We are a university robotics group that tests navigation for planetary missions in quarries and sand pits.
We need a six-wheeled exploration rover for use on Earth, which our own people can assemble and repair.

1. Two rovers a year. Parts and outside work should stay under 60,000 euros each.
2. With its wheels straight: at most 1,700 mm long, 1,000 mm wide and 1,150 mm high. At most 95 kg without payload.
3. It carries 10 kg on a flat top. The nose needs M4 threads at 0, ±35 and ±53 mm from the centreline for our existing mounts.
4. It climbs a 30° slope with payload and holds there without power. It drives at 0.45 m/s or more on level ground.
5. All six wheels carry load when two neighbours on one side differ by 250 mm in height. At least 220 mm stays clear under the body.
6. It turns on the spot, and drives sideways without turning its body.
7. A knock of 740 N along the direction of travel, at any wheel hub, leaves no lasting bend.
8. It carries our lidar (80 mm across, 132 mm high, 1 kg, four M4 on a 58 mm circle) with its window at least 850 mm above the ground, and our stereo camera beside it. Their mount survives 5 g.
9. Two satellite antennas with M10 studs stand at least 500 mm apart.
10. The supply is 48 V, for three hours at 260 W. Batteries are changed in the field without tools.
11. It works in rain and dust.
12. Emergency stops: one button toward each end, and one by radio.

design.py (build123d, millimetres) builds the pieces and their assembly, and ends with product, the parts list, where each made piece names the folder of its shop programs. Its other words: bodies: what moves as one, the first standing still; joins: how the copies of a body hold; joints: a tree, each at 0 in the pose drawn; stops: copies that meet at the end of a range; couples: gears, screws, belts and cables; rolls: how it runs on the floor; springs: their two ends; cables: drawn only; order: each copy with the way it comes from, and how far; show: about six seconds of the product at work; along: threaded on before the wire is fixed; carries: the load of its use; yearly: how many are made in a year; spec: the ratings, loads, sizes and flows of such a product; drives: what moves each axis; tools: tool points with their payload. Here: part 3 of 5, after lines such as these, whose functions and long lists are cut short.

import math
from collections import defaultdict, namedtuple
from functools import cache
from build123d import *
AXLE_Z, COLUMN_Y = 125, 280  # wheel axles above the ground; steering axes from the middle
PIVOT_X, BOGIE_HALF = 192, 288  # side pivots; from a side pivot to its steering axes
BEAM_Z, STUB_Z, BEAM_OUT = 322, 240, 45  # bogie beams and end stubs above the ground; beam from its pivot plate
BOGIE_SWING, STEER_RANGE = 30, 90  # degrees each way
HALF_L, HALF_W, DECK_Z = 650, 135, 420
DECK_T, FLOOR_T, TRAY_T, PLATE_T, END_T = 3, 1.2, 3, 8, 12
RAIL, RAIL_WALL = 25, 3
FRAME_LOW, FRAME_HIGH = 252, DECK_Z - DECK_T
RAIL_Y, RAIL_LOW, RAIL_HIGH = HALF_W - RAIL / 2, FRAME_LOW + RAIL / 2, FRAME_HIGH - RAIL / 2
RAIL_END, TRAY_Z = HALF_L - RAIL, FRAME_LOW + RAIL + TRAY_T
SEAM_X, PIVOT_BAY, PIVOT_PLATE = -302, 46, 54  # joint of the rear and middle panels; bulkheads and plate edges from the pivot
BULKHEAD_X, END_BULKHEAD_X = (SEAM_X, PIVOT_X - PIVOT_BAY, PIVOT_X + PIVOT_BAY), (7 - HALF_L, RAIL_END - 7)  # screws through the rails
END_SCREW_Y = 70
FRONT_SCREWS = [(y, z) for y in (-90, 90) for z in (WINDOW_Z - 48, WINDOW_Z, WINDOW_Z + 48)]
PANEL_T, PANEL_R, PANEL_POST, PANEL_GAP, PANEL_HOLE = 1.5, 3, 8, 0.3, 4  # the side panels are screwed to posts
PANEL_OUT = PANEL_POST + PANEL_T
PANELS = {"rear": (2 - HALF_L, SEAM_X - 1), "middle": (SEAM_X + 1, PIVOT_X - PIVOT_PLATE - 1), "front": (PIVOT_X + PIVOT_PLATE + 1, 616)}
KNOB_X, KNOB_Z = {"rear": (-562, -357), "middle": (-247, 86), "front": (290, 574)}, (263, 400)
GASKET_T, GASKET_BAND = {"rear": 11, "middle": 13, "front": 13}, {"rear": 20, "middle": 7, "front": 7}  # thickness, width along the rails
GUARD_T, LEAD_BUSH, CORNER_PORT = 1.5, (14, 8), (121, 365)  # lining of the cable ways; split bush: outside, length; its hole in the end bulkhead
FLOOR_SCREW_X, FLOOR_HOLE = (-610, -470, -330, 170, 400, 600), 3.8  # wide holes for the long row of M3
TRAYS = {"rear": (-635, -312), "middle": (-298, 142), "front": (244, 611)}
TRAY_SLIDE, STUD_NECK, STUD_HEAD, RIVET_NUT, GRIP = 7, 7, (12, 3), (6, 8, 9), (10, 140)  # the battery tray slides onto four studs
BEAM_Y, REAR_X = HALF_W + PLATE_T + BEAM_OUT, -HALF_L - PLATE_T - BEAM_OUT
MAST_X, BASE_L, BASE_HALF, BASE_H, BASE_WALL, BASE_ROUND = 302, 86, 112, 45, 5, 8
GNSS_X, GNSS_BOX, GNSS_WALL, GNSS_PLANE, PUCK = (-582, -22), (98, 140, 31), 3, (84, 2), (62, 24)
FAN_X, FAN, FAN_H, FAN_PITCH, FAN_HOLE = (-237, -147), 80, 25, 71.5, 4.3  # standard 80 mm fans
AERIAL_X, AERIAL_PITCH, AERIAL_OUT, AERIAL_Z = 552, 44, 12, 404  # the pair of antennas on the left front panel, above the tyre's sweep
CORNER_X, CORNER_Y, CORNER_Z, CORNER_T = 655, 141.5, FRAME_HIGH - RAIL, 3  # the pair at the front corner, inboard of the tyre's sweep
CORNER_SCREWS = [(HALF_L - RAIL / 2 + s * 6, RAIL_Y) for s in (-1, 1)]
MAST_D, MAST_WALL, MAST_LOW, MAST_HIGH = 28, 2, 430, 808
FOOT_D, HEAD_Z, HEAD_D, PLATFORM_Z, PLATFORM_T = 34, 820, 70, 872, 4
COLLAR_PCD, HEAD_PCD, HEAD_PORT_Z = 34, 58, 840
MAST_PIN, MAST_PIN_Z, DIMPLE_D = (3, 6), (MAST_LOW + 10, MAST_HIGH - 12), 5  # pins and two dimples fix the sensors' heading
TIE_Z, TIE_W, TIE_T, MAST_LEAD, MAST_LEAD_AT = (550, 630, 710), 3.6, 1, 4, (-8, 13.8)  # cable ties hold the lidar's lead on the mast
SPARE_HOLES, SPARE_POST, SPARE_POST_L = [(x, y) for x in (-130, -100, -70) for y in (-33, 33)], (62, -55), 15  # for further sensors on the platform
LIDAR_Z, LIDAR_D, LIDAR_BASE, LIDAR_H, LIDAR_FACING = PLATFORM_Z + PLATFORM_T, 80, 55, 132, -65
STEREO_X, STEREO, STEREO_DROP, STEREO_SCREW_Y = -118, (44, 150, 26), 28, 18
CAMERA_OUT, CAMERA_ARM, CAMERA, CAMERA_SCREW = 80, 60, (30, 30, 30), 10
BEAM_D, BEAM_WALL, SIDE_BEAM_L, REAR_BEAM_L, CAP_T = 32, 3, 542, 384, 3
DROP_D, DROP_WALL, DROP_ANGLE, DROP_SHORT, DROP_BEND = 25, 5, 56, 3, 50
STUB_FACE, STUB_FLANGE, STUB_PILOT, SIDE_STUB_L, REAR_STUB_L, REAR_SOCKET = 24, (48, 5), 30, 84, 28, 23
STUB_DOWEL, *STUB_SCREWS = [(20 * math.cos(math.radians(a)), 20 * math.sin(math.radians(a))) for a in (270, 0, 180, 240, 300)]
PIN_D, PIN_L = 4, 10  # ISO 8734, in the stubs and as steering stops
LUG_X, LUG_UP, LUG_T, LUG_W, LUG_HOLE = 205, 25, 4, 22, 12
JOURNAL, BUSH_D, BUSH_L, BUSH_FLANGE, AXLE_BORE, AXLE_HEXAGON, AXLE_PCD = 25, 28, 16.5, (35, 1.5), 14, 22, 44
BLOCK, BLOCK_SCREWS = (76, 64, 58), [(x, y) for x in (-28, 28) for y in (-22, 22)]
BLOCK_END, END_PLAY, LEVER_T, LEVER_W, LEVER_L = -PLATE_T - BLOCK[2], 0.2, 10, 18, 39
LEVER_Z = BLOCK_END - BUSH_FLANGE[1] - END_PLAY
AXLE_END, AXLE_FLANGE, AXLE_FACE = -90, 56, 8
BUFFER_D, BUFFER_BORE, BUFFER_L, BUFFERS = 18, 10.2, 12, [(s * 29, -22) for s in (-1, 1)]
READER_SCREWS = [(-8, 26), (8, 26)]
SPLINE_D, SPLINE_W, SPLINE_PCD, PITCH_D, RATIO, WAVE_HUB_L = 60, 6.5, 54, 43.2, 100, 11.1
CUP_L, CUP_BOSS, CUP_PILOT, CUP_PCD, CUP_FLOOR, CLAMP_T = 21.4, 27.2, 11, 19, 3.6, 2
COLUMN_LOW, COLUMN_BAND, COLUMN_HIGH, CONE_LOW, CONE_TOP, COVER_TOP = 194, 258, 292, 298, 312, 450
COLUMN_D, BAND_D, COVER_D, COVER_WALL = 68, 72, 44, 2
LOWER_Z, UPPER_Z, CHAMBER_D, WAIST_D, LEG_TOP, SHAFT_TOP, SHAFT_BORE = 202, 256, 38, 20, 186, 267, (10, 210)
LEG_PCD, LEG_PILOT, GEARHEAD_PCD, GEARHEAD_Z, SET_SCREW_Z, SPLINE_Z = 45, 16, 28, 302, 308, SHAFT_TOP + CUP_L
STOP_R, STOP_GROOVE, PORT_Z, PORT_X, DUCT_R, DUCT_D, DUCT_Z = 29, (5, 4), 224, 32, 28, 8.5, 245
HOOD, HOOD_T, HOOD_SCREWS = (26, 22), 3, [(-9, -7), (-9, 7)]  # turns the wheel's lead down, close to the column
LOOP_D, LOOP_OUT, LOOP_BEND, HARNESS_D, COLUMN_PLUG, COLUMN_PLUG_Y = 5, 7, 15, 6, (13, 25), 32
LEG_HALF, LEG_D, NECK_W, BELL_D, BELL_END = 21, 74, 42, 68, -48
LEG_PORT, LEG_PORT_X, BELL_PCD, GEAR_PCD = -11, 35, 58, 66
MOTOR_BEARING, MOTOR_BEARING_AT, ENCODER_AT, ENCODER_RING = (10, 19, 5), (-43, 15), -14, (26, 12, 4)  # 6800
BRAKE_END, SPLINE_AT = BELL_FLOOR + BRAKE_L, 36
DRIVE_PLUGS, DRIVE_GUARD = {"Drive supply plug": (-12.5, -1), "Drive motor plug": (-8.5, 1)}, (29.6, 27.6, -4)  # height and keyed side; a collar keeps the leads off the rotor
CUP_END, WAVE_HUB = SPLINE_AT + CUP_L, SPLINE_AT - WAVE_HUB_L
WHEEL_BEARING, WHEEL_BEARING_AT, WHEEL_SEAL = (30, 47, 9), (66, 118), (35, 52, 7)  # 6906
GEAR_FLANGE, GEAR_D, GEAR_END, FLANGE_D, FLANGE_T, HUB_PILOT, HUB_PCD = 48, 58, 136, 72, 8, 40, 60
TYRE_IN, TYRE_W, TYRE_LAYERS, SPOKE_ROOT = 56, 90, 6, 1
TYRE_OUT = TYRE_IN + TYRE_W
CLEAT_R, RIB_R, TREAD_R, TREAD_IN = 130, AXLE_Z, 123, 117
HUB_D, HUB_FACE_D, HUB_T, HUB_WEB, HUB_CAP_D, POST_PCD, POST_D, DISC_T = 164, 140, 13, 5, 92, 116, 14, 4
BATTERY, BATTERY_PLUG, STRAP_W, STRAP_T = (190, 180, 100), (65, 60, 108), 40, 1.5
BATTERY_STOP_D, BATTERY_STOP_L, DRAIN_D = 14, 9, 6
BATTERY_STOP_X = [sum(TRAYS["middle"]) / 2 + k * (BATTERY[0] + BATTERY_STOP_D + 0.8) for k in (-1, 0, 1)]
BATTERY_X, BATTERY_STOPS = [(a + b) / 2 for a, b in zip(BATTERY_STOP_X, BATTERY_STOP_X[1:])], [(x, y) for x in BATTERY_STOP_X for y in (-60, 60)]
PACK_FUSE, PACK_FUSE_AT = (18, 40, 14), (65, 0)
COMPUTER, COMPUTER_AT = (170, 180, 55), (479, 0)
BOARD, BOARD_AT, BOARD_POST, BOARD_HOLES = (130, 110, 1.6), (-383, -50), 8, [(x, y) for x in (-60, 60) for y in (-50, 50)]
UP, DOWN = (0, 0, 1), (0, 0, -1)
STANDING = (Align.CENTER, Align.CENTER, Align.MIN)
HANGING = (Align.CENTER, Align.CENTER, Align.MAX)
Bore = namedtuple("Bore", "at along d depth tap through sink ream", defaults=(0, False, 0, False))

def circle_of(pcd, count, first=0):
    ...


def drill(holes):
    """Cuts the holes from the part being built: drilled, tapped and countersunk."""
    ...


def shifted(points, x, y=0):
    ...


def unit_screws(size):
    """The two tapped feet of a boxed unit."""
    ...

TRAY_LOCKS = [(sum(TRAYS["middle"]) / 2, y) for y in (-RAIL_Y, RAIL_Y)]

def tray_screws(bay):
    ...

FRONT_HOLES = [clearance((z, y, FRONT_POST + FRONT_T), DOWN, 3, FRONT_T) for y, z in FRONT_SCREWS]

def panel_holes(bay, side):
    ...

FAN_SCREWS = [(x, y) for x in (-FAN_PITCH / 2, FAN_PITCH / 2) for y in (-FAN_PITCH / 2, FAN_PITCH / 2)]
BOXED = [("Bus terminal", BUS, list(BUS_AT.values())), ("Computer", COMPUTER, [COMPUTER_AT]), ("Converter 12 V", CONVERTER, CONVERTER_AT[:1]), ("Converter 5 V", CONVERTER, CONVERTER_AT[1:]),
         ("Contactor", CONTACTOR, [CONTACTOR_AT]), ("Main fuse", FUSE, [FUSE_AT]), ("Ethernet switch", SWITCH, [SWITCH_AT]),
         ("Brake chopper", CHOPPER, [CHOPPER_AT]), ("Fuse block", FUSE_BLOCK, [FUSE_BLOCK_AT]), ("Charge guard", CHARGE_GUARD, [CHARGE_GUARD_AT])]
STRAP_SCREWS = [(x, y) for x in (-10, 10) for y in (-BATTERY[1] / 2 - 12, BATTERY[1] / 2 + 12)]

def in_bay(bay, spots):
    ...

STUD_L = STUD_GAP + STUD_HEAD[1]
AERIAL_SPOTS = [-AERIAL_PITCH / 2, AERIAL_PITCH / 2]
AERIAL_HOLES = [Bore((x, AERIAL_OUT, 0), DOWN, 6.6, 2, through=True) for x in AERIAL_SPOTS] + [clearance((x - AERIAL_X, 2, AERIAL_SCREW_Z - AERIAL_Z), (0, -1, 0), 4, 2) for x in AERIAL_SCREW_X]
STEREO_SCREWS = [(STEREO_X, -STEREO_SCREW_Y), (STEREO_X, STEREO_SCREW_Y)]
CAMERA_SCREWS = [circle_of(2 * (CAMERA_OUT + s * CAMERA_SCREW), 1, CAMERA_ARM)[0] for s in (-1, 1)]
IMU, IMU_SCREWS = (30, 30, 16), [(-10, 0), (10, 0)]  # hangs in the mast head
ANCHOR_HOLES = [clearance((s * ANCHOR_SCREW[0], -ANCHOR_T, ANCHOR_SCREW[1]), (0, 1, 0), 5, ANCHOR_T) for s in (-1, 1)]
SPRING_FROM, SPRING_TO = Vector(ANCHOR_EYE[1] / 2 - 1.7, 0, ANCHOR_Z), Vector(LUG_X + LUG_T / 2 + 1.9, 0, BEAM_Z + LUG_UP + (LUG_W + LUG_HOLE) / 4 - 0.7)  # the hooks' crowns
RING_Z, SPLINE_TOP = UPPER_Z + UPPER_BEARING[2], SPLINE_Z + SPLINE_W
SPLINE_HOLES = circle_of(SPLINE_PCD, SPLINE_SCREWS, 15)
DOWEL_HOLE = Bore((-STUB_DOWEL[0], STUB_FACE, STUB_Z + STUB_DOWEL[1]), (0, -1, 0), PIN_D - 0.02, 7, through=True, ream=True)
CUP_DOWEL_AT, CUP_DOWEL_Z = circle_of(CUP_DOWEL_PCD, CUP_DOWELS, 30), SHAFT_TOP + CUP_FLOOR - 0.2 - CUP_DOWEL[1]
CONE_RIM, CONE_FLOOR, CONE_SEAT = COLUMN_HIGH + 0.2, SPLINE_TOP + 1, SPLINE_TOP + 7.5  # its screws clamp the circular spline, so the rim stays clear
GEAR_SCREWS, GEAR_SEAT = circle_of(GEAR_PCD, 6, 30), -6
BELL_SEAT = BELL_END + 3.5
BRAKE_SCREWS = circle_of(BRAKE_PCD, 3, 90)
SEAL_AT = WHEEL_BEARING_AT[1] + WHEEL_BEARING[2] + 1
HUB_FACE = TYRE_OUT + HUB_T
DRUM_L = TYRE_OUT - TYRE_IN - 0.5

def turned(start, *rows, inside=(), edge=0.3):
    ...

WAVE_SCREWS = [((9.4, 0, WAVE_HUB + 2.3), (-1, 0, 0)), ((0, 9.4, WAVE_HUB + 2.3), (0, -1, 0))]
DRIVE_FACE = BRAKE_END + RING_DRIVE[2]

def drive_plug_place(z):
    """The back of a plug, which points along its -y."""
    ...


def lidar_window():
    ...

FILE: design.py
def make_lidar_head():
    with BuildPart() as head:
        revolve(turned(LIDAR_BASE - 15, (40, LIDAR_BASE + 0.5), (LIDAR_D, LIDAR_H - 3), (LIDAR_D, LIDAR_D - 24, LIDAR_H), edge=1), Axis.Z)
        extrude(lidar_window(), 10, mode=Mode.SUBTRACT)
    return head.part


def make_lidar_window():
    with BuildPart() as window:
        extrude(lidar_window(), 10)
        Cylinder(LIDAR_D / 2 - 0.6, LIDAR_H, align=STANDING, mode=Mode.INTERSECT)
    return window.part


def make_lidar_plug():
    with BuildPart() as plug:
        revolve(turned(0, (12, 14)), Axis.Z)
        with Locations(Plane((0, 0, 8), z_dir=(1, 0, 0))):
            Cone(5, 3.5, 26, align=STANDING)
    return plug.part


def make_stereo_camera():
    with BuildPart() as camera:
        Box(*STEREO, align=HANGING)
        fillet(camera.edges().filter_by(Axis.X), 8)
        drill([Bore((-STEREO[0] / 2, y, -STEREO[2] / 2), (1, 0, 0), 18, 2) for y in (-50, 50)] + [Bore((0, y, 0), DOWN, 4, 10) for _, y in STEREO_SCREWS])
    return camera.part


def make_small_camera():
    with BuildPart() as camera:
        Box(*CAMERA, align=STANDING)
        with Locations((0, 0, CAMERA[2])):
            with GridLocations(0, 7, 1, 4):
                Box(CAMERA[0], 3, 3, align=HANGING, mode=Mode.SUBTRACT)
        with Locations(Plane((CAMERA[0] / 2, 0, 14), z_dir=(1, 0, 0))):
            Cylinder(8, 6, align=STANDING)
        with Locations(Plane((-CAMERA[0] / 2, 0, 14), z_dir=(-1, 0, 0))):
            Cylinder(4, 8, align=STANDING)
        drill([Bore((s * CAMERA_SCREW, 0, 0), UP, 3, 7) for s in (-1, 1)])
    return camera.part


def make_inertial_unit():
    with BuildPart() as unit:
        Box(*IMU, align=HANGING)
        drill([Bore((*p, 0), DOWN, 3, 7) for p in IMU_SCREWS])
    return unit.part


# Rod antennas: the stud's thread, then rows of (diameter, end) above the mounting face.
AERIALS = {"White antenna": (10, [(17, 18), (19, 238), (21, 250)]), "Long whip antenna": (6, [(11, 45), (11, 8, 60), (8, 130), (8, 4.5, 150), (4.5, 195)]),
           "Corner whip antenna": (6, [(10, 38), (8, 118), (8, 5, 138), (5, 178)]), "Short whip antenna": (6, [(10, 20), (8, 6, 142)]), "Stop antenna": (6, [(10, 28), (8, 7, 122)]),
           "Long blade antenna": (6, [(13, 18), (14, 11, 182)]), "Short blade antenna": (6, [(13, 20), (13, 15, 158)])}
BLADE_T, BLADE_TURN = 7, 45


def make_antenna(name):
    m, rows = AERIALS[name]
    with BuildPart() as antenna:
        revolve(turned(-10, (m, 0), *rows, edge=0.8), Axis.Z)
        if "blade" in name:
            with Locations(Location((0, 0, rows[0][-1]), (0, 0, BLADE_TURN))):
                with GridLocations(0, 2 * BLADE_T, 1, 2):
                    Box(20, BLADE_T, rows[-1][-1], align=STANDING, mode=Mode.SUBTRACT)
    return antenna.part


def make_satellite_antenna():
    with BuildPart() as puck:
        revolve(turned(-14, (10, 0), PUCK, edge=0), Axis.Z)
        fillet(puck.edges().group_by(Axis.Z)[-1], 7)
    return puck.part


# ---------------------------------------------------------------- Bought: electrics
def make_unit(size, fins=0):
    """A boxed unit that stands on two tapped feet."""
    with BuildPart() as unit:
        Box(*size, align=STANDING)
        chamfer(unit.edges().filter_by(Axis.Z), 2)
        if fins:
            with Locations((0, 0, size[2])):
                with GridLocations((size[0] - 8) / fins, 0, fins, 1):
                    Box(4, size[1] - 24, size[2] / 6, align=HANGING, mode=Mode.SUBTRACT)
        drill([Bore((*p, 0), UP, 3, 7) for p in unit_screws(size)])
    return unit.part


def make_computer():
    """Its fins run the way of the air, between the two rows of ports."""
    with BuildPart() as computer:
        add(make_unit(COMPUTER))
        with Locations((0, 0, COMPUTER[2])):
            with GridLocations(0, 8, 1, 15):
                Box(COMPUTER[0], 4, COMPUTER[2] / 5, align=HANGING, mode=Mode.SUBTRACT)
    return computer.part


def make_battery():
    with BuildPart() as battery:
        Box(*BATTERY, align=STANDING)
        fillet(battery.edges().filter_by(Axis.Z), 6)
        with Locations(BATTERY_PLUG):  # its keyed plug
            Box(22, 20, 16)
    return battery.part


def make_pack_fuse():
    with BuildPart() as holder:
        Box(*PACK_FUSE, align=STANDING)
        fillet(holder.edges().filter_by(Axis.Z), 3)
    return holder.part


def make_fan():
    with BuildPart() as fan:
        with BuildSketch():
            RectangleRounded(FAN, FAN, 4)
            Circle(FAN / 2 - 2, mode=Mode.SUBTRACT)
        extrude(amount=-FAN_H)
        with Locations((0, 0, -FAN_H)):
            Cylinder(16, FAN_H - 2, align=STANDING)
            for angle in (45, 135):
                Box(FAN, 3, 2, rotation=(0, 0, angle), align=STANDING)
        with Locations(*[Rot(0, 0, k * 360 / 7) * Pos(25, 0, -12) * Rot(40, 0, 0) for k in range(7)]):
            Box(22, 16, 1)
        drill([Bore((*p, 0), DOWN, FAN_HOLE, FAN_H) for p in FAN_SCREWS])
    return fan.part


# Panel parts: the thread, then rows of (diameter, end) from the lowest point; the panel's face is at 0.
PANEL_PARTS = {"Rear emergency stop": (22, -47, [(21, -14), (22, 0), (29.5, 11), (22, 20), (34, 40, 26), (40, 33), (40, 26, 39)]),
               "Front emergency stop": (16, -24, [(15, -12), (16, 0), (24, 2), (16, 5), (24, 11), (24, 16, 15)]),
               "Reset button": (16, -24, [(15, -12), (16, 0), (20, 5), (14, 9)]),
               "Charging socket": (16, -18, [(16, 0), (27, 12), (24, 20), (24, 14, 25)]),
               "Master switch": (40, -34, [(36, -14), (40, 0), (74, 20), (74, 56, 23), (54, 38)]),
               "Marker lamp": (8, -12, [(8, 0), (11, 1.5), (8, 4), (8, 4, 6)])}
PANEL_NUTS = {"Rear emergency stop": (27, 5), "Front emergency stop": (20, 3), "Reset button": (20, 3), "Charging socket": (20, 3), "Master switch": (46, 6), "Marker lamp": (10, 2)}


def make_panel_part(name):
    _, start, rows = PANEL_PARTS[name]
    with BuildPart() as part:
        revolve(turned(start, *rows), Axis.Z)
        if name == "Master switch":  # grip ribs round the knob, and the hole for its key
            with Locations((0, 0, rows[-3][-1])):
                with PolarLocations(rows[-1][0] / 2, 6):
                    Box(9, 6, rows[-1][-1] - rows[-3][-1], align=STANDING)
            drill([Bore((0, 0, rows[-1][-1]), DOWN, 14, 10)])
    return part.part


# ---------------------------------------------------------------- Where every copy stands, and the order of assembly
PLACES, BODIES, STANDARD = defaultdict(list), defaultdict(list), {}
JOINS, JOINTS, COUPLES, DRIVES, STOPS, SPRINGS, CABLES, WHEELS = [], [], [], [], [], [], [], []
WORLD = Location()
POSE = Location((0, 0, CLEAT_R - AXLE_Z), (0, 0, -90))


def spot(frame, *point):
    return [round(v, 3) for v in (POSE * frame * Pos(*point)).position]


def way(frame, direction):
    return [round(v, 4) for v in (POSE * frame * Pos(*direction)).position - (POSE * frame).position]


def put(name, body, *places):
    first = len(PLACES[name])
    PLACES[name] += [POSE * place for place in places]
    names = [f"{name}-{first + k + 1}" for k in range(len(places))]
    BODIES[body] += names
    return names


def step(names, frame, direction, travel):
    return {"put": names, "from": way(frame, direction), "travel": travel}


def group(name, stages, frame, direction, travel):
    return [{"group": name, "steps": stages}, step(["@" + name], frame, direction, travel)]


def screws(name, size, body, frame, seats, along, sunk=0, aside=None):
    """Screws whose heads bear at the seats, and the step that drives them; where the way is short they come from aside."""
    STANDARD[name] = size
    names = put(name, body, *[frame * Plane(seat, z_dir=-Vector(along)).location for seat in seats])
    travel = round(float(size.split("x")[-1])) + 2 + sunk
    if aside:
        return {"put": names, "path": [way(frame, tuple(Vector(along) * -travel)), way(frame, aside)]}
    return step(names, frame, tuple(-Vector(along)), travel)


def at_height(points, z):
    return [(*p, z) for p in points]


def join(kind, *pairs):
    JOINS.extend([a[0], b[0], kind] for a, b in pairs)


def bearing(name, outer_body, inner_body, place):
    return put(name + " outer ring", outer_body, place), put(name + " inner ring", inner_body, place)


def hinge(name, on, frame, swing=None, **more):
    JOINTS.append({"name": name, "type": "hinge", "on": on, "moves": name, "at": spot(frame, 0, 0, 0), "axis": way(frame, UP), **({"range": [-swing, swing]} if swing else {}), **more})


def drive_frame(column):
    return column * Plane((0, 0, AXLE_Z), (1, 0, 0), (0, -1, 0)).location


def bell_frame(column, side):
    """Its x points to the leg's gland."""
    return drive_frame(column) * Rot(0, 0, 90 - 90 * side)

def fit_gear(name, axle, hub):
    """The strain wave gear in its housing, with the output shaft on two bearings."""
    leg, wheel = name + " steering", name + " wheel"
    housing, shaft = put("Gear housing", leg, axle), put("Output shaft", wheel, hub)
    inner, outer = (bearing("Wheel bearing", leg, wheel, axle * Pos(0, 0, z)) for z in WHEEL_BEARING_AT)
    seal = put("Wheel seal", leg, axle * Pos(0, 0, SEAL_AT + WHEEL_SEAL[2]) * Rot(180, 0, 0))
    cup = put("Flexspline", wheel, hub)
    join("press", (inner[0], housing), (outer[0], housing), (inner[1], shaft), (outer[1], shaft), (seal, housing))
    join("glue", (cup, shaft))  # retaining compound, beside the screws
    return cup, [
        {"put": housing}, step([*outer[0], *outer[1]], axle, UP, 25), step(seal, axle, UP, 12), step(put("Bearing spacer", wheel, hub), axle, DOWN, 100), step(shaft, axle, UP, 90),
        step([*inner[0], *inner[1]], axle, DOWN, 60),  # pressed on both rings at once
        step(put("Output lock nut", wheel, hub * Pos(0, 0, WHEEL_BEARING_AT[0]) * Rot(180, 0, 0)), axle, DOWN, 50),  # by a castellated tube of the nut's own diameter
        step(cup, axle, DOWN, 45), step(put("Clamp ring", wheel, hub * Pos(0, 0, CUP_END - CUP_FLOOR - CLAMP_T)), axle, DOWN, 40),
        screws("Flexspline screw, thread lock", "ISO4762 M5x12", wheel, hub, at_height(circle_of(CUP_PCD, 6), CUP_END - CUP_FLOOR - CLAMP_T), UP),
        step(put("Circular spline", leg, axle), axle, DOWN, 20),
        screws("Spline screw, thread lock", "ISO4762 M3x12", leg, axle, at_height(SPLINE_HOLES, SPLINE_AT - SPLINE_W), UP)]


def port(frame, x, z, side):
    """Its z points out of the housing, its x along the frame's -z."""
    return frame * Plane((side * x, 0, z), DOWN, (side, 0, 0)).location


def fit_ports(body, frame, x, z, side, fitting):
    """The fitting looks toward the mast end; the other port is plugged."""
    return [step(put(name, body, port(frame, x, z, s)), frame, (s, 0, 0), 12) for name, s in ((fitting, side), ("Blanking plug", -side))]


def fit_end_screw(body, gear):
    """It holds a wave generator against the shoulder of its shaft."""
    return [step(put("Wave generator washer", body, gear * Pos(0, 0, SPLINE_AT)), gear, UP, 5), screws("Rotor end screw, thread lock", "ISO4762 M3x6", body, gear, [(0, 0, SPLINE_AT + 1)], DOWN)]


def fit_leg(name, column, phase, side):
    """The leg with its motor, brake, servo drive, gear and steering shaft."""
    leg, wheel, rotor, axle = name + " steering", name + " wheel", name + " rotor", drive_frame(column)
    back = bell_frame(column, side)
    block, stator, bell, brake = put("Leg", leg, axle), put("Motor stator", leg, axle), put("End bell", leg, back), put("Wheel brake", leg, back) + put("Wheel brake disc", rotor, axle)
    drive, plugs = put("Wheel drive", leg, back), [put(plug, leg, back * drive_plug_place(z)) for plug, (z, _) in DRIVE_PLUGS.items()]
    shaft, magnets, ring = put("Rotor shaft", rotor, axle), put("Motor rotor", rotor, axle), put("Motor encoder ring", rotor, axle * Pos(0, 0, ENCODER_AT))
    rear, front = (bearing("Motor bearing", leg, rotor, axle * Pos(0, 0, z)) for z in MOTOR_BEARING_AT)
    wave, pivot, pin = put("Wave generator", rotor, axle), put("Steering shaft", leg, column), put("Stop pin", leg, column * Pos(0, -STOP_R, LEG_TOP + 1))
    cup, gear = fit_gear(name, axle, axle * Rot(0, 0, phase))
    join("press", (rear[0], bell), (front[0], block), (rear[1], shaft), (front[1], shaft), (pin, pivot))  # the rear bearing is a push fit on the shaft, and floats by the end play
    join("press", *[(plug, drive) for plug in plugs])
    join("glue", (stator, block), (magnets, shaft), (ring, shaft))
    hinge(wheel, leg, axle * Rot(90 + 90 * side, 0, 0))
    hinge(rotor, leg, axle * Rot(90 + 90 * side, 0, 0))
    COUPLES.append({"follows": rotor, "drive": wheel, "ratio": -RATIO, "between": wave + cup, "unit": True})
    DRIVES.append({"joint": wheel, "by": stator + magnets, "rated": 17.5, "peak": 35, "speed": 230, "brake": True})  # 0.25 N m x 100 x 70%; the drive limits the peak; the brake holds 32
    return pivot, pin, [
        {"put": block}, step([*front[0], *front[1]], axle, DOWN, 45), step(stator, axle, DOWN, 40),
        *group(name + " rotor set", [{"put": shaft}, step(magnets, axle, UP, 40), step(ring, axle, DOWN, 20)], axle, DOWN, 60),
        step(wave, axle, UP, 15), *[screws("Wave generator set screw, thread lock", "ISO4026 M3x5", rotor, axle, [Vector(at) + Vector(along) * 0.4], along) for at, along in WAVE_SCREWS],
        *fit_end_screw(rotor, axle), *group(name + " gear", gear, axle, UP, 25),
        screws("Gear screw, thread lock", "ISO4762 M3x35", leg, axle, at_height(GEAR_SCREWS, GEAR_SEAT), UP, GEAR_SEAT + LEG_HALF),
        *group(name + " end bell", [{"put": bell}, step([*rear[0], *rear[1]], axle, UP, 30), step(brake, axle, UP, 25), step(drive, axle, UP, 10),
                                    screws("Brake screw, thread lock", "ISO4762 M3x25", leg, back, at_height(BRAKE_SCREWS, DRIVE_FACE), DOWN),
                                    step(sum(plugs, []), back * drive_plug_place(0), (0, 1, 0), 6)], axle, DOWN, 35),
        screws("Bell screw, thread lock", "ISO4762 M3x30", leg, axle, at_height(circle_of(BELL_PCD, 4, 45), BELL_SEAT), UP),
        step(pivot, column, UP, 10), screws("Leg screw, thread lock", "ISO10642 M5x16", leg, column, at_height(circle_of(LEG_PCD, 4, 45), COLUMN_LOW - 1), DOWN),
        step(pin, column, UP, 12), *fit_ports(leg, axle, LEG_PORT_X, LEG_PORT, side, "Cable gland")]


def fit_column(name, bogie, column, phase, side):
    """A steering column with its leg, ready to go on its stub."""
    leg, spindle, gear = name + " steering", name + " steering input", column * Pos(0, 0, SPLINE_Z + SPLINE_AT) * Rot(180, 0, 0)
    hinge(leg, bogie, column * Pos(0, 0, STUB_Z), STEER_RANGE)
    hinge(spindle, bogie, column * Pos(0, 0, GEARHEAD_Z))
    shaft, pin, leg_stages = fit_leg(name, column, phase, side)
    housing, cone, motor = put("Steering housing", bogie, column), put("Motor cone", bogie, column), put("Steering gearmotor", bogie, column)
    output, seal = put("Steering gearmotor shaft", spindle, column), put("Steering seal", bogie, column * Pos(0, 0, COLUMN_LOW))
    lower, upper = bearing("Lower steering bearing", bogie, leg, column * Pos(0, 0, LOWER_Z)), bearing("Upper steering bearing", bogie, leg, column * Pos(0, 0, UPPER_Z))
    ring, cup, wave = put("Steering snap ring", leg, column * Pos(0, 0, RING_Z)), put("Steering flexspline", leg, gear), put("Steering wave generator", spindle, gear)
    cover, cap = put("Motor cover", bogie, column * Pos(0, 0, GEARHEAD_Z + 2)), put("Cover cap", bogie, column)
    dowel = put("Stub dowel", bogie, column * Plane(DOWEL_HOLE.at, z_dir=(0, 1, 0)).location * Pos(0, 0, -PIN_L / 2))
    cup_dowels = put("Cup dowel", leg, *[column * Pos(*p, CUP_DOWEL_Z) for p in CUP_DOWEL_AT])
    join("press", (lower[0], housing), (upper[0], housing), (seal, housing), (dowel, housing), *[([cup_dowel], shaft) for cup_dowel in cup_dowels])
    join("glue", (lower[1], shaft), (upper[1], shaft), (cap, cover))  # the shaft only swings: it slides into its bearings, with retaining compound
    join("snap", (ring, shaft))
    COUPLES.append({"follows": spindle, "drive": leg, "ratio": -RATIO, "between": wave + cup, "unit": True})
    # The wheel stands 101 beside the axis: it asks 14 N m at its rated pull and 28 at its peak. The stated knock is 113; the brake holds 129 and the gear bears 143.
    # The cup's three dowels alone bear 210 N m in shear, beside the 92 of its screws' friction; the hard ring under the heads keeps their preload.
    DRIVES.append({"joint": leg, "by": motor + output, "rated": 24, "peak": 60, "speed": 90, "brake": True})
    clamp = SHAFT_TOP + CUP_FLOOR
    return [
        {"put": housing}, step(dowel, column, (0, 1, 0), 15), step([*lower[0], *lower[1]], column, DOWN, 25), step(seal, column, DOWN, 10), step([*upper[0], *upper[1]], column, UP, 40),
        *group(name + " leg", leg_stages, column, DOWN, 80), step(ring, column, UP, 32), step(cup, column, UP, 30), step(cup_dowels, column, UP, 35),
        step(put("Steering clamp ring", leg, column * Pos(0, 0, clamp)), column, UP, 30),
        screws("Cup screw, thread lock", "ISO4762 M5x12", leg, column, at_height(circle_of(CUP_PCD, 6), clamp + CLAMP_T), DOWN), step(put("Steering circular spline", bogie, gear), column, UP, 10),
        *group(name + " steering motor", [{"put": cone}, step(motor + output, column, UP, 30),
                                          screws("Gearhead screw, thread lock", "ISO10642 M3x12", bogie, column, at_height(circle_of(GEARHEAD_PCD, 4, 45), CONE_FLOOR), UP),
                                          step(wave, column, DOWN, 15), *fit_end_screw(spindle, gear)], column, UP, 20),
        screws("Cone screw, thread lock", "ISO4762 M3x20", bogie, column, at_height(SPLINE_HOLES, CONE_SEAT), DOWN),
        *group(name + " motor cover", [{"put": cover}, step(cap, column, UP, 10)], column, UP, 140),
        *[screws("Cover set screw, thread lock", "ISO4026 M3x5", bogie, column, [(s * (COVER_D / 2 + 5), 0, SET_SCREW_Z)], (-s, 0, 0)) for s in (-1, 1)],
        *fit_ports(bogie, column, PORT_X, PORT_Z, side, "Lead hood"),
        screws("Hood screw, nylon patch", "ISO7380 M3x8", bogie, port(column, PORT_X, PORT_Z, side), at_height(HOOD_SCREWS, HOOD_T), DOWN)]


def fit_wheel(name, column, phase):
    wheel, hub = name + " wheel", drive_frame(column) * Rot(0, 0, phase)
    layers = put("Tyre layer", wheel, *[hub * Pos(0, 0, TYRE_OUT - (k + 1) * TYRE_W / TYRE_LAYERS) for k in range(TYRE_LAYERS)])
    join("glue", *[([a], [b]) for a, b in zip(layers, layers[1:])])
    WHEELS.append([wheel, *layers])
    posts = circle_of(POST_PCD, 4)
    stages = [{"put": put("Hub disc", wheel, hub)}, step(put("Wheel post", wheel, *[hub * Pos(*p) for p in posts]), hub, DOWN, 10),
              screws("Hub screw, thread lock", "ISO7380 M8x25", wheel, hub, at_height(posts, HUB_FACE), DOWN),
              *[step([layer], hub, DOWN, 100) for layer in layers], step(put("Wheel drum", wheel, hub * Pos(0, 0, TYRE_OUT - DRUM_L)), hub, DOWN, 100), step(put("Overload disc", wheel, hub * Pos(0, 0, TYRE_IN - DISC_T)), hub, DOWN, 10),
              screws("Disc screw, thread lock", "ISO10642 M4x16", wheel, hub, at_height(posts, TYRE_IN - DISC_T), UP)]
    return [*group(name + " wheel set", stages, hub, UP, 110), screws("Wheel screw, thread lock", "ISO7380 M5x12", wheel, hub, at_height(circle_of(HUB_PCD, 6), TYRE_OUT + HUB_WEB), DOWN),
            step(put("Hub cap", wheel, hub), hub, UP, 25)]


# Pivots: z points out of the body, y up. Columns: name, place, side (-1 right, 1 left) and the wheel's angle.
PIVOTS = {"right bogie": Plane((PIVOT_X, -HALF_W - PLATE_T, BEAM_Z), (1, 0, 0), (0, -1, 0)).location, "left bogie": Plane((PIVOT_X, HALF_W + PLATE_T, BEAM_Z), (-1, 0, 0), (0, 1, 0)).location,
          "rear bogie": Plane((-HALF_L - PLATE_T, 0, BEAM_Z), (0, -1, 0), (-1, 0, 0)).location}
COLUMNS = {"right bogie": [("front right", PIVOT_X + BOGIE_HALF, -1, 45), ("middle right", PIVOT_X - BOGIE_HALF, -1, 0)],
           "left bogie": [("front left", PIVOT_X + BOGIE_HALF, 1, 0), ("middle left", PIVOT_X - BOGIE_HALF, 1, 45)],
           "rear bogie": [("rear right", REAR_X, -1, 45), ("rear left", REAR_X, 1, 0)]}


def column_frame(x, side):
    return Location((x, side * COLUMN_Y, 0), (0, 0, 90 + 90 * side))


def fit_pivot(bogie):
    """The plate with the block, its bushes and its stops."""
    pivot = PIVOTS[bogie]
    plate, block = put("Rear plate" if bogie == "rear bogie" else "Pivot plate", "frame", pivot * Pos(0, -BEAM_Z, -PLATE_T)), put("Pivot block", "frame", pivot)
    bushes = put("Pivot bush", "frame", pivot * Pos(0, 0, -PLATE_T), pivot * Pos(0, 0, BLOCK_END) * Rot(180, 0, 0))
    buffers = put("Bogie stop", "frame", *[pivot * Pos(*p, BLOCK_END - BUFFER_L) for p in BUFFERS])
    join("press", (bushes[:1], block), (bushes[1:], block))
    stages = [{"put": block}, step(bushes[:1], pivot, UP, 20), step(bushes[1:], pivot, DOWN, 20), step(buffers, pivot, DOWN, 5),
              screws("Stop screw, thread lock", "ISO7380 M10x25", "frame", pivot, at_height(BUFFERS, BLOCK_END - BUFFER_L), UP), step(plate, pivot, UP, 5),
              screws("Block screw, thread lock", "ISO7380 M6x20", "frame", pivot, at_height(BLOCK_SCREWS, 0), DOWN)]
    return buffers, group(bogie + " pivot", stages, pivot, UP, 90)


def fit_bogie(bogie, buffers):
    pivot, rear = PIVOTS[bogie], bogie == "rear bogie"
    beam_frame = pivot * Pos(0, 0, BEAM_OUT) * Rot(-90, 0, 0)
    hinge(bogie, "frame", pivot, BOGIE_SWING, holds_by="load")
    tube, boss = put("Rear beam" if rear else "Side beam", bogie, beam_frame), put("Pivot boss", bogie, pivot)
    join("weld", (boss, tube))
    welding, columns = [{"put": tube}, step(boss, pivot, DOWN, 20)], []
    for name, x, side, phase in COLUMNS[bogie]:
        column = column_frame(x, side)
        seat = column * Plane((0, STUB_FACE, STUB_Z), (-1, 0, 0), (0, 1, 0)).location
        end = 1 if (beam_frame.inverse() * column).position.X > 0 else -1
        slant = (-end * math.cos(math.radians(DROP_ANGLE)), 0, math.sin(math.radians(DROP_ANGLE)))
        if rear:
            drop = put("Rear drop tube", bogie, column * Pos(0, STUB_FACE + REAR_STUB_L - REAR_SOCKET, STUB_Z) * Rot(0, 0, 90))
            stub_end = put("Rear stub", bogie, seat)
        else:
            drop = put("Drop tube", bogie, beam_frame * Plane(Vector(end * BOGIE_HALF, 0, STUB_Z - BEAM_Z) + Vector(slant) * DROP_SHORT, z_dir=slant).location)
            stub_end = put("Right hand stub" if end > 0 else "Left hand stub", bogie, seat)
        cap = put("Tube cap", bogie, beam_frame * Plane((end * (REAR_BEAM_L if rear else SIDE_BEAM_L) / 2, 0, 0), z_dir=(end, 0, 0)).location)
        join("weld", (drop, tube), (stub_end, drop))
        join("glue", (cap, tube))
        away = tuple(-Vector(slant))
        welding += [step(drop, beam_frame, away, 30), step(stub_end, seat, DOWN, 30) if rear else step(stub_end, beam_frame, away, 30)]
        pair = put("Column plug", bogie, seat * Pos(0, 0, COLUMN_PLUG_Y - STUB_FACE))
        columns += [step(cap, beam_frame, (end, 0, 0), 5)]
        if rear:
            columns += [step(pair, seat, DOWN, 40)]
        else:
            sleeve = put("Plug sleeve", bogie, seat * Pos(0, 0, COLUMN_PLUG_Y - STUB_FACE + 7))
            join("press", (sleeve, pair), (sleeve, stub_end))
            columns += group(name + " plug", [{"put": pair}, step(sleeve, seat, DOWN, 20)], seat, DOWN, 40)
            plug, lug = put("Tube cap", bogie, seat * Pos(0, 0, SIDE_STUB_L)), put("Spring lug", bogie, beam_frame * Plane((end * LUG_X - LUG_T / 2, 0, 0), (0, 1, 0), (1, 0, 0)).location)
            join("weld", (lug, tube))
            join("glue", (plug, stub_end))
            welding += [step(lug, WORLD, UP, 10)]
            columns += [step(plug, seat, UP, 5)]
        columns += [*group(name + " column", fit_column(name, bogie, column, phase, -side), seat, DOWN, 20),
                    *[screws("Stub screw, thread lock", "ISO4762 M4x12", bogie, seat, at_height([p for p in STUB_SCREWS if s * p[0] > 0], STUB_FLANGE[1]), DOWN, aside=(s * 40, -10, 0)) for s in (-1, 1)]]
    axle, lever, ring = put("Pivot axle", bogie, pivot), put("Stop lever", bogie, pivot * Pos(0, 0, LEVER_Z - LEVER_T)), put("Pivot encoder ring", bogie, pivot * Pos(0, 0, AXLE_END + 1))
    join("glue", (ring, axle))
    STOPS.extend({"joint": bogie, "at": s * BOGIE_SWING, "between": [lever[0], buffer]} for s, buffer in zip((-1, 1), buffers))
    stages = [*welding, step(axle, pivot, DOWN, 10), screws("Axle screw, thread lock", "ISO10642 M4x12", bogie, pivot, at_height(circle_of(AXLE_PCD, 6), 2), UP)]
    return [*group(bogie + " frame", stages, pivot, UP, 110), step(lever, pivot, DOWN, 26),
            step(put("Pivot lock nut", bogie, pivot * Pos(0, 0, LEVER_Z - LEVER_T) * Rot(180, 0, 0)), pivot, DOWN, 20), step(ring, pivot, DOWN, 10),
            step(put("Pivot encoder reader", "frame", pivot), WORLD, UP, 20), screws("Reader screw, thread lock", "ISO4762 M3x10", "frame", pivot, at_height(READER_SCREWS, BLOCK_END - 4), UP), *columns]


def fit_springs(bogie):
    """Two tension springs centre each side bogie."""
    wall = PIVOTS[bogie] * Rot(-90, 0, 0) * Pos(0, 0, -BEAM_Z)
    stages = [step(put("Spring anchor", "frame", wall), wall, (0, -1, 0), 10),
              screws("Anchor screw, thread lock", "ISO7380 M5x10", "frame", wall, [hole.at for hole in ANCHOR_HOLES], (0, 1, 0))]
    for s in (-1, 1):
        start, end = (Vector(s * p.X, -BEAM_OUT, p.Z) for p in (SPRING_FROM, SPRING_TO))
        spring = put("Bogie spring", "frame", wall * Plane(start, (end - start).cross(Vector(0, s, 0)), end - start).location)
        SPRINGS.append({"copy": spring[0], "from": ["frame", spot(wall, *start)], "to": [bogie, spot(wall, *end)]})
        stages.append(step(spring, wall, (0, -1, 0), 40))
    return stages


def fit_tray(bay, name):
    top, under = Pos(0, 0, TRAY_Z), Pos(0, 0, TRAY_Z - TRAY_T)
    stages = [{"put": put(name, "frame", under)}]
    for unit, size, spots in BOXED:
        if spots := in_bay(bay, spots):
            stages += [step(put(unit, "frame", *[top * Pos(*p) for p in spots]), WORLD, UP, 10),
                       screws("Unit screw, thread lock", "ISO7380 M3x8", "frame", under, at_height([p for at in spots for p in shifted(unit_screws(size), *at)], 0), UP)]
    if posts := in_bay(bay, shifted(BOARD_HOLES, *BOARD_AT)):
        stages += [step(put("Board spacer", "frame", *[top * Pos(*p) for p in posts]), WORLD, UP, 10), screws("Board screw, thread lock", "ISO7380 M3x6", "frame", under, at_height(posts, 0), UP),
                   step(put("Power board", "frame", top * Pos(*BOARD_AT, BOARD_POST)), WORLD, UP, 10), screws("Board screw, thread lock", "ISO7380 M3x6", "frame", top, at_height(posts, BOARD_POST + BOARD[2]), DOWN)]
    return [*group(name.lower(), stages, WORLD, UP, 150), screws("Tray screw, thread lock", "ISO7380 M3x8", "frame", top, at_height(tray_screws(bay), 0), DOWN)]


def fit_batteries():
    """Both batteries go in on their tray: it is lifted over four studs and slid forward, hangs there, and is locked by two knurled screws."""
    under = Pos(0, 0, FRAME_LOW - TRAY_T)
    stages = [{"put": put("Battery tray", "frame", under)}, step(put("Battery stop", "frame", *[Pos(*p, FRAME_LOW) for p in BATTERY_STOPS]), WORLD, UP, 10),
              step(put("Tray grip", "frame", *[under * Pos(x, 0, -GRIP[0] / 2) for x in BATTERY_STOP_X]), WORLD, DOWN, 10),
              screws("Battery stop screw, thread lock", "ISO7380 M3x20", "frame", WORLD, at_height(BATTERY_STOPS, FRAME_LOW + BATTERY_STOP_L), DOWN)]
    for x in BATTERY_X:
        at = Pos(x, 0, FRAME_LOW)
        battery, pad, strap = put("Battery", "frame", at), put("Battery pad", "frame", at * Pos(0, 0, BATTERY[2] - 1)), put("Battery strap", "frame", at)
        fuse = put("Pack fuse", "frame", at * Pos(*PACK_FUSE_AT, BATTERY[2]))
        join("glue", (pad, strap), (fuse, battery))
        stages += [step(battery, WORLD, UP, 150), step(fuse, WORLD, UP, 20), step(pad, WORLD, UP, 50), step(strap, WORLD, UP, 150),
                   step(put("Strap screw", "frame", *[at * Pos(*p, STRAP_T) for p in STRAP_SCREWS]), WORLD, UP, 10)]
    return [step(put("Tray stud", "frame", *[Pos(*p, FRAME_LOW) for p in tray_screws("middle")]), WORLD, DOWN, 10),
            screws("Stud screw, thread lock", "ISO10642 M4x12", "frame", WORLD, at_height(tray_screws("middle"), FRAME_LOW - STUD_L), UP),
            {"group": "battery tray", "steps": stages}, {"put": ["@battery tray"], "path": [way(WORLD, (-TRAY_SLIDE, 0, 0)), way(WORLD, (0, 0, -125))]},
            step(put("Knurled screw", "frame", *[under * Pos(*p) * Rot(180, 0, 0) for p in TRAY_LOCKS]), WORLD, DOWN, 15)]


def fit_rail(name, side, z):
    tube = put(name, "frame", Pos(0, side * RAIL_Y, z))
    sleeves = put("Rail sleeve", "frame", *[Location((x, side * RAIL_Y, z), (90, 0, 0)) for x in (*BULKHEAD_X, *END_BULKHEAD_X)])
    join("press", *[([sleeve], tube) for sleeve in sleeves])
    stages = [{"put": tube}, step(sleeves, WORLD, (0, side, 0), 30)]
    if z == RAIL_LOW:
        nut = put("Rivet nut", "frame", Pos(TRAY_LOCKS[0][0], side * RAIL_Y, FRAME_LOW))
        join("crimp", (nut, tube))
        stages.append(step(nut, WORLD, DOWN, 12))
    return stages


def fit_floor(bay):
    sheet, mat = put(f"{bay.title()} floor", "frame", Pos(0, 0, FRAME_LOW - FLOOR_T)), put("Filter mat", "frame", Pos(sum(TRAYS[bay]) / 2, 0, FRAME_LOW))
    join("glue", (mat, sheet))  # along its rim
    return group(bay + " floor", [{"put": sheet}, step(mat, WORLD, UP, 10)], WORLD, DOWN, 20)


def fit_body():
    across = lambda x: Plane((x - PLATE_T / 2, 0, 0), (0, 1, 0), (1, 0, 0)).location
    rail_screws = lambda z: [screws("Rail screw, thread lock", "ISO7380 M5x35", "frame", WORLD, [(x, s * HALF_W, z) for x in (*END_BULKHEAD_X, SEAM_X)], (0, -s, 0)) for s in (-1, 1)]
    end_screws = lambda x, s: [screws("End screw, thread lock", "ISO4762 M5x20", "frame", WORLD, [(x, y, z) for y in (-END_SCREW_Y, END_SCREW_Y)], (s, 0, 0), aside=(0, 0, out))
                               for z, out in ((RAIL_LOW, -40), (RAIL_HIGH, 40))]
    rail_set = lambda name, side, z: group(f"{'left' if side > 0 else 'right'} {name.lower()}", fit_rail(name, side, z), WORLD, (0, side, 0), 40)
    bulkheads, guards = (put(name, "frame", *map(across, BULKHEAD_X)) for name in ("Bulkhead", "Edge guard"))
    ends = put("End bulkhead", "frame", *[Plane((x - s * END_T, 0, 0), (0, s, 0), (s, 0, 0)).location for x, s in ((-HALF_L, -1), (RAIL_END, 1))])
    bush = put("Corner bush", "frame", Plane((RAIL_END, *CORNER_PORT), (0, -1, 0), (-1, 0, 0)).location)
    join("glue", *[([guard], [plate]) for guard, plate in zip(guards, bulkheads)])
    join("press", (bush, ends[1:]))
    stages = [*fit_rail("Bottom rail", -1, RAIL_LOW), step(bulkheads, WORLD, UP, 40), step(guards, WORLD, (1, 0, 0), 10), step(ends, WORLD, UP, 40), step(bush, WORLD, (1, 0, 0), 10),
              *rail_set("Bottom rail", 1, RAIL_LOW), *rail_screws(RAIL_LOW),
              *fit_tray("rear", "Rear tray"), *fit_tray("front", "Front tray"), *rail_set("Top rail", -1, RAIL_HIGH), *rail_set("Top rail", 1, RAIL_HIGH), *rail_screws(RAIL_HIGH)]
    buffers = {}
    for bogie, pivot in PIVOTS.items():
        buffers[bogie], fitting = fit_pivot(bogie)
        if bogie == "rear bogie":
            stages += [*fitting, *end_screws(END_T - HALF_L, -1)]
        else:
            stages += [*fitting, screws("Pivot plate screw, thread lock", "ISO7380 M5x45", "frame", pivot, [(x, z - BEAM_Z, 0) for x in (-PIVOT_BAY, PIVOT_BAY) for z in (RAIL_LOW, RAIL_HIGH)], DOWN)]
    nose = Plane((RAIL_END, 0, 0), UP, (1, 0, 0)).location
    bars = put("Front bar", "frame", *[Pos(HALF_L - RAIL / 2, 0, z) for z in (RAIL_LOW, RAIL_HIGH)])
    corner = [{"put": bars[1:]}, step(put("Corner bracket", "frame", Pos(0, 0, CORNER_Z - CORNER_T)), WORLD, DOWN, 10),
              screws("Corner screw, thread lock", "ISO7380 M4x10", "frame", WORLD, at_height(CORNER_SCREWS, CORNER_Z - CORNER_T), UP)]
    stages += [step(bars[:1], nose, UP, 20), *group("upper front bar", corner, nose, UP, 20),
               *end_screws(RAIL_END - END_T, 1),
               step(put("Front spacer", "frame", *[nose * Pos(z, y) for y, z in FRONT_SCREWS]), nose, UP, 35), step(put("Front plate", "frame", nose), nose, UP, 30),
               screws("Front screw, thread lock", "ISO7380 M3x8", "frame", nose, [hole.at for hole in FRONT_HOLES], DOWN),
               *fit_floor("rear"), *fit_floor("front"),
               screws("Floor screw, thread lock", "ISO7380 M3x6", "frame", WORLD, [(x, y, FRAME_LOW - FLOOR_T) for x in FLOOR_SCREW_X for y in (-RAIL_Y, RAIL_Y)], UP)]
    return buffers, stages


def fit_antenna(name, place, sheet):
    m = AERIALS[name][0]
    return [step(put(name, "frame", place), WORLD, UP, 15), step(put(f"Antenna nut M{m}", "frame", place * Pos(0, 0, -sheet) * Rot(180, 0, 0)), WORLD, DOWN, 10)]


def fit_panel_part(name, place, sheet):
    depth = -PANEL_PARTS[name][1]
    return [step(put(name, "frame", place), WORLD, UP, depth + 2), step(put(name + " nut", "frame", place * Pos(0, 0, -sheet) * Rot(180, 0, 0)), WORLD, DOWN, depth)]


AERIAL_ROW = Pos(AERIAL_X, HALF_W + PANEL_OUT, AERIAL_Z)
CORNER_AERIALS = {**{name: (AERIAL_ROW * Pos(x, AERIAL_OUT, 0), 2) for name, x in zip(("Long blade antenna", "Corner whip antenna"), AERIAL_SPOTS)},
                  **{name: (Pos(CORNER_X + x, CORNER_Y, CORNER_Z), CORNER_T) for name, x in zip(("Short whip antenna", "Short blade antenna"), AERIAL_SPOTS)}}  # place, and the sheet under it


def fit_panels():
    stages = []
    for side, hand in ((-1, "Right"), (1, "Left")):
        for bay, ends in PANELS.items():
            wall = Location((sum(ends) / 2, side * HALF_W, 0), (0, 0, 90 + 90 * side))
            cover, seats = put(f"{hand} {bay} panel", "frame", wall), [Vector(hole.at) for hole in panel_holes(bay, side)[:4]]
            low, high = ([p for p in seats if p.Z == z] for z in KNOB_Z)
            stages.append(step(put("Panel post", "frame", *[wall * Plane((p.X, 0, p.Z), z_dir=(0, -1, 0)).location for p in seats]), wall, (0, -1, 0), 10))
            foam = put(f"{bay.title()} gasket", "frame", Plane((0, side * (HALF_W + PANEL_POST - GASKET_T[bay] / 2) + GASKET_T[bay] / 2, 0), (1, 0, 0), (0, -1, 0)).location)
            join("glue", (foam, cover))
            parts = [{"put": cover}]
            if (bay, side) == ("front", 1):
                heads = [hole.at for hole in AERIAL_HOLES[len(AERIAL_SPOTS):]]
                parts += [step(put("Antenna bracket", "frame", AERIAL_ROW), WORLD, (0, 1, 0), 10),
                          step(put("Panel grommet", "frame", wall * Plane(panel_holes(bay, side)[-1].at, (1, 0, 0), (0, -1, 0)).location), wall, (0, -1, 0), 8),
                          screws("Bracket screw", "ISO7380 M4x10", "frame", AERIAL_ROW, heads, (0, -1, 0)),
                          step(put("Bracket nut", "frame", *[AERIAL_ROW * Plane((x, -PANEL_T, z), z_dir=(0, -1, 0)).location for x, _, z in heads]), WORLD, (0, -1, 0), 10)]
            stages += group(f"{hand.lower()} {bay} panel", [*parts, step(foam, wall, (0, 1, 0), 15)], wall, (0, -1, 0), 20)
            knobs = put("Panel screw", "frame", *[wall * Plane(p, z_dir=(0, -1, 0)).location for p in high])
            stages += [step(knobs, wall, (0, -1, 0), 10), screws("Lower panel screw, thread lock", "ISO7380 M3x6", "frame", wall, low, (0, 1, 0))]
    return stages + [s for name, (place, sheet) in CORNER_AERIALS.items() for s in fit_antenna(name, place, sheet)]


MAST, BASE = Pos(MAST_X, 0, 0), Pos(MAST_X, 0, DECK_Z)
LIDAR = MAST * Pos(0, 0, LIDAR_Z)
LIDAR_PLUG, SMALL_CAMERA = LIDAR * Rot(0, 0, -25) * Plane((LIDAR_D / 2, 0, 19), (0, 1, 0), (1, 0, 0)).location, LIDAR * Rot(0, 0, CAMERA_ARM) * Pos(CAMERA_OUT, 0)


def fit_mast():
    foot, tube, collar = put("Mast foot", "frame", MAST), put("Mast tube", "frame", MAST * Pos(0, 0, MAST_LOW)), put("Mast collar", "frame", MAST)
    pins = put("Mast pin", "frame", *[MAST * Plane((-r, 0, z), z_dir=(1, 0, 0)).location for r, z in zip((16.8, 16.2), MAST_PIN_Z)], MAST * Pos(COLLAR_PCD / 2, 0, HEAD_Z - MAST_PIN[1] / 2))
    shell, ties = put("Mast head", "frame", MAST), put("Cable tie", "frame", *[MAST * Pos(0, 0, z) for z in TIE_Z])
    bushes = put("Lead bush", "frame", *[MAST * Plane((s * (HEAD_D / 2 - 1), 0, HEAD_PORT_Z), z_dir=(-s, 0, 0)).location for s in (-1, 1)])
    join("glue", (tube, foot), (collar, tube), (pins[:1], foot), (pins[1:], collar), (pins[2:], collar))
    join("press", (bushes[:1], shell), (bushes[1:], shell))
    join("tie", *[([tie], tube) for tie in ties])
    plate, under = MAST * Pos(0, 0, PLATFORM_Z), MAST * Pos(STEREO_X, 0, PLATFORM_Z)
    base, plug = put("Lidar base", "frame", LIDAR), put("Lidar plug", "frame", LIDAR_PLUG)
    head, window = (put(name, "lidar", LIDAR * Rot(0, 0, LIDAR_FACING)) for name in ("Lidar head", "Lidar window"))
    hinge("lidar", "frame", LIDAR)
    DRIVES.append({"joint": "lidar", "by": base + head, "rated": 0.02, "peak": 0.05, "speed": 3600})
    sensors = [{"put": put("Sensor platform", "frame", plate)}, step(put("Inertial unit", "frame", plate) + put("Spare post", "frame", plate * Pos(*SPARE_POST, -SPARE_POST_L)), WORLD, DOWN, 10),
               screws("Sunk screw, thread lock", "ISO10642 M3x10", "frame", plate, at_height([*IMU_SCREWS, SPARE_POST], PLATFORM_T), DOWN),
               step(put("Camera bracket", "frame", under), WORLD, DOWN, 10), step(put("Stereo camera", "frame", under * Pos(0, 0, -STEREO_DROP)), WORLD, DOWN, 10),
               screws("Camera screw, thread lock", "ISO7380 M4x40", "frame", plate, at_height(STEREO_SCREWS, PLATFORM_T), DOWN),
               step(put("Small camera", "frame", SMALL_CAMERA), WORLD, UP, 10), screws("Unit screw, thread lock", "ISO7380 M3x8", "frame", plate, at_height(CAMERA_SCREWS, 0), UP)]
    return [{"put": foot}, step(tube, WORLD, UP, 50), step(collar, WORLD, UP, 30), step(pins[:2], WORLD, (-1, 0, 0), 10), step(pins[2:], WORLD, UP, 10), step(shell, WORLD, UP, 10),
            *[step([bush], WORLD, (s, 0, 0), 10) for s, bush in zip((-1, 1), bushes)], {"put": ties, "in_place": "tied"},
            screws("Collar screw, thread lock", "ISO4762 M3x10", "frame", MAST, at_height(circle_of(COLLAR_PCD, 4, 45), HEAD_Z + 5), DOWN),
            *group("sensor platform", sensors, WORLD, UP, 70), step(base + plug + head + window, WORLD, UP, 40),
            screws("Lidar screw, thread lock", "ISO4762 M4x65", "frame", MAST, at_height(circle_of(HEAD_PCD, 4, 45), HEAD_Z), UP)]
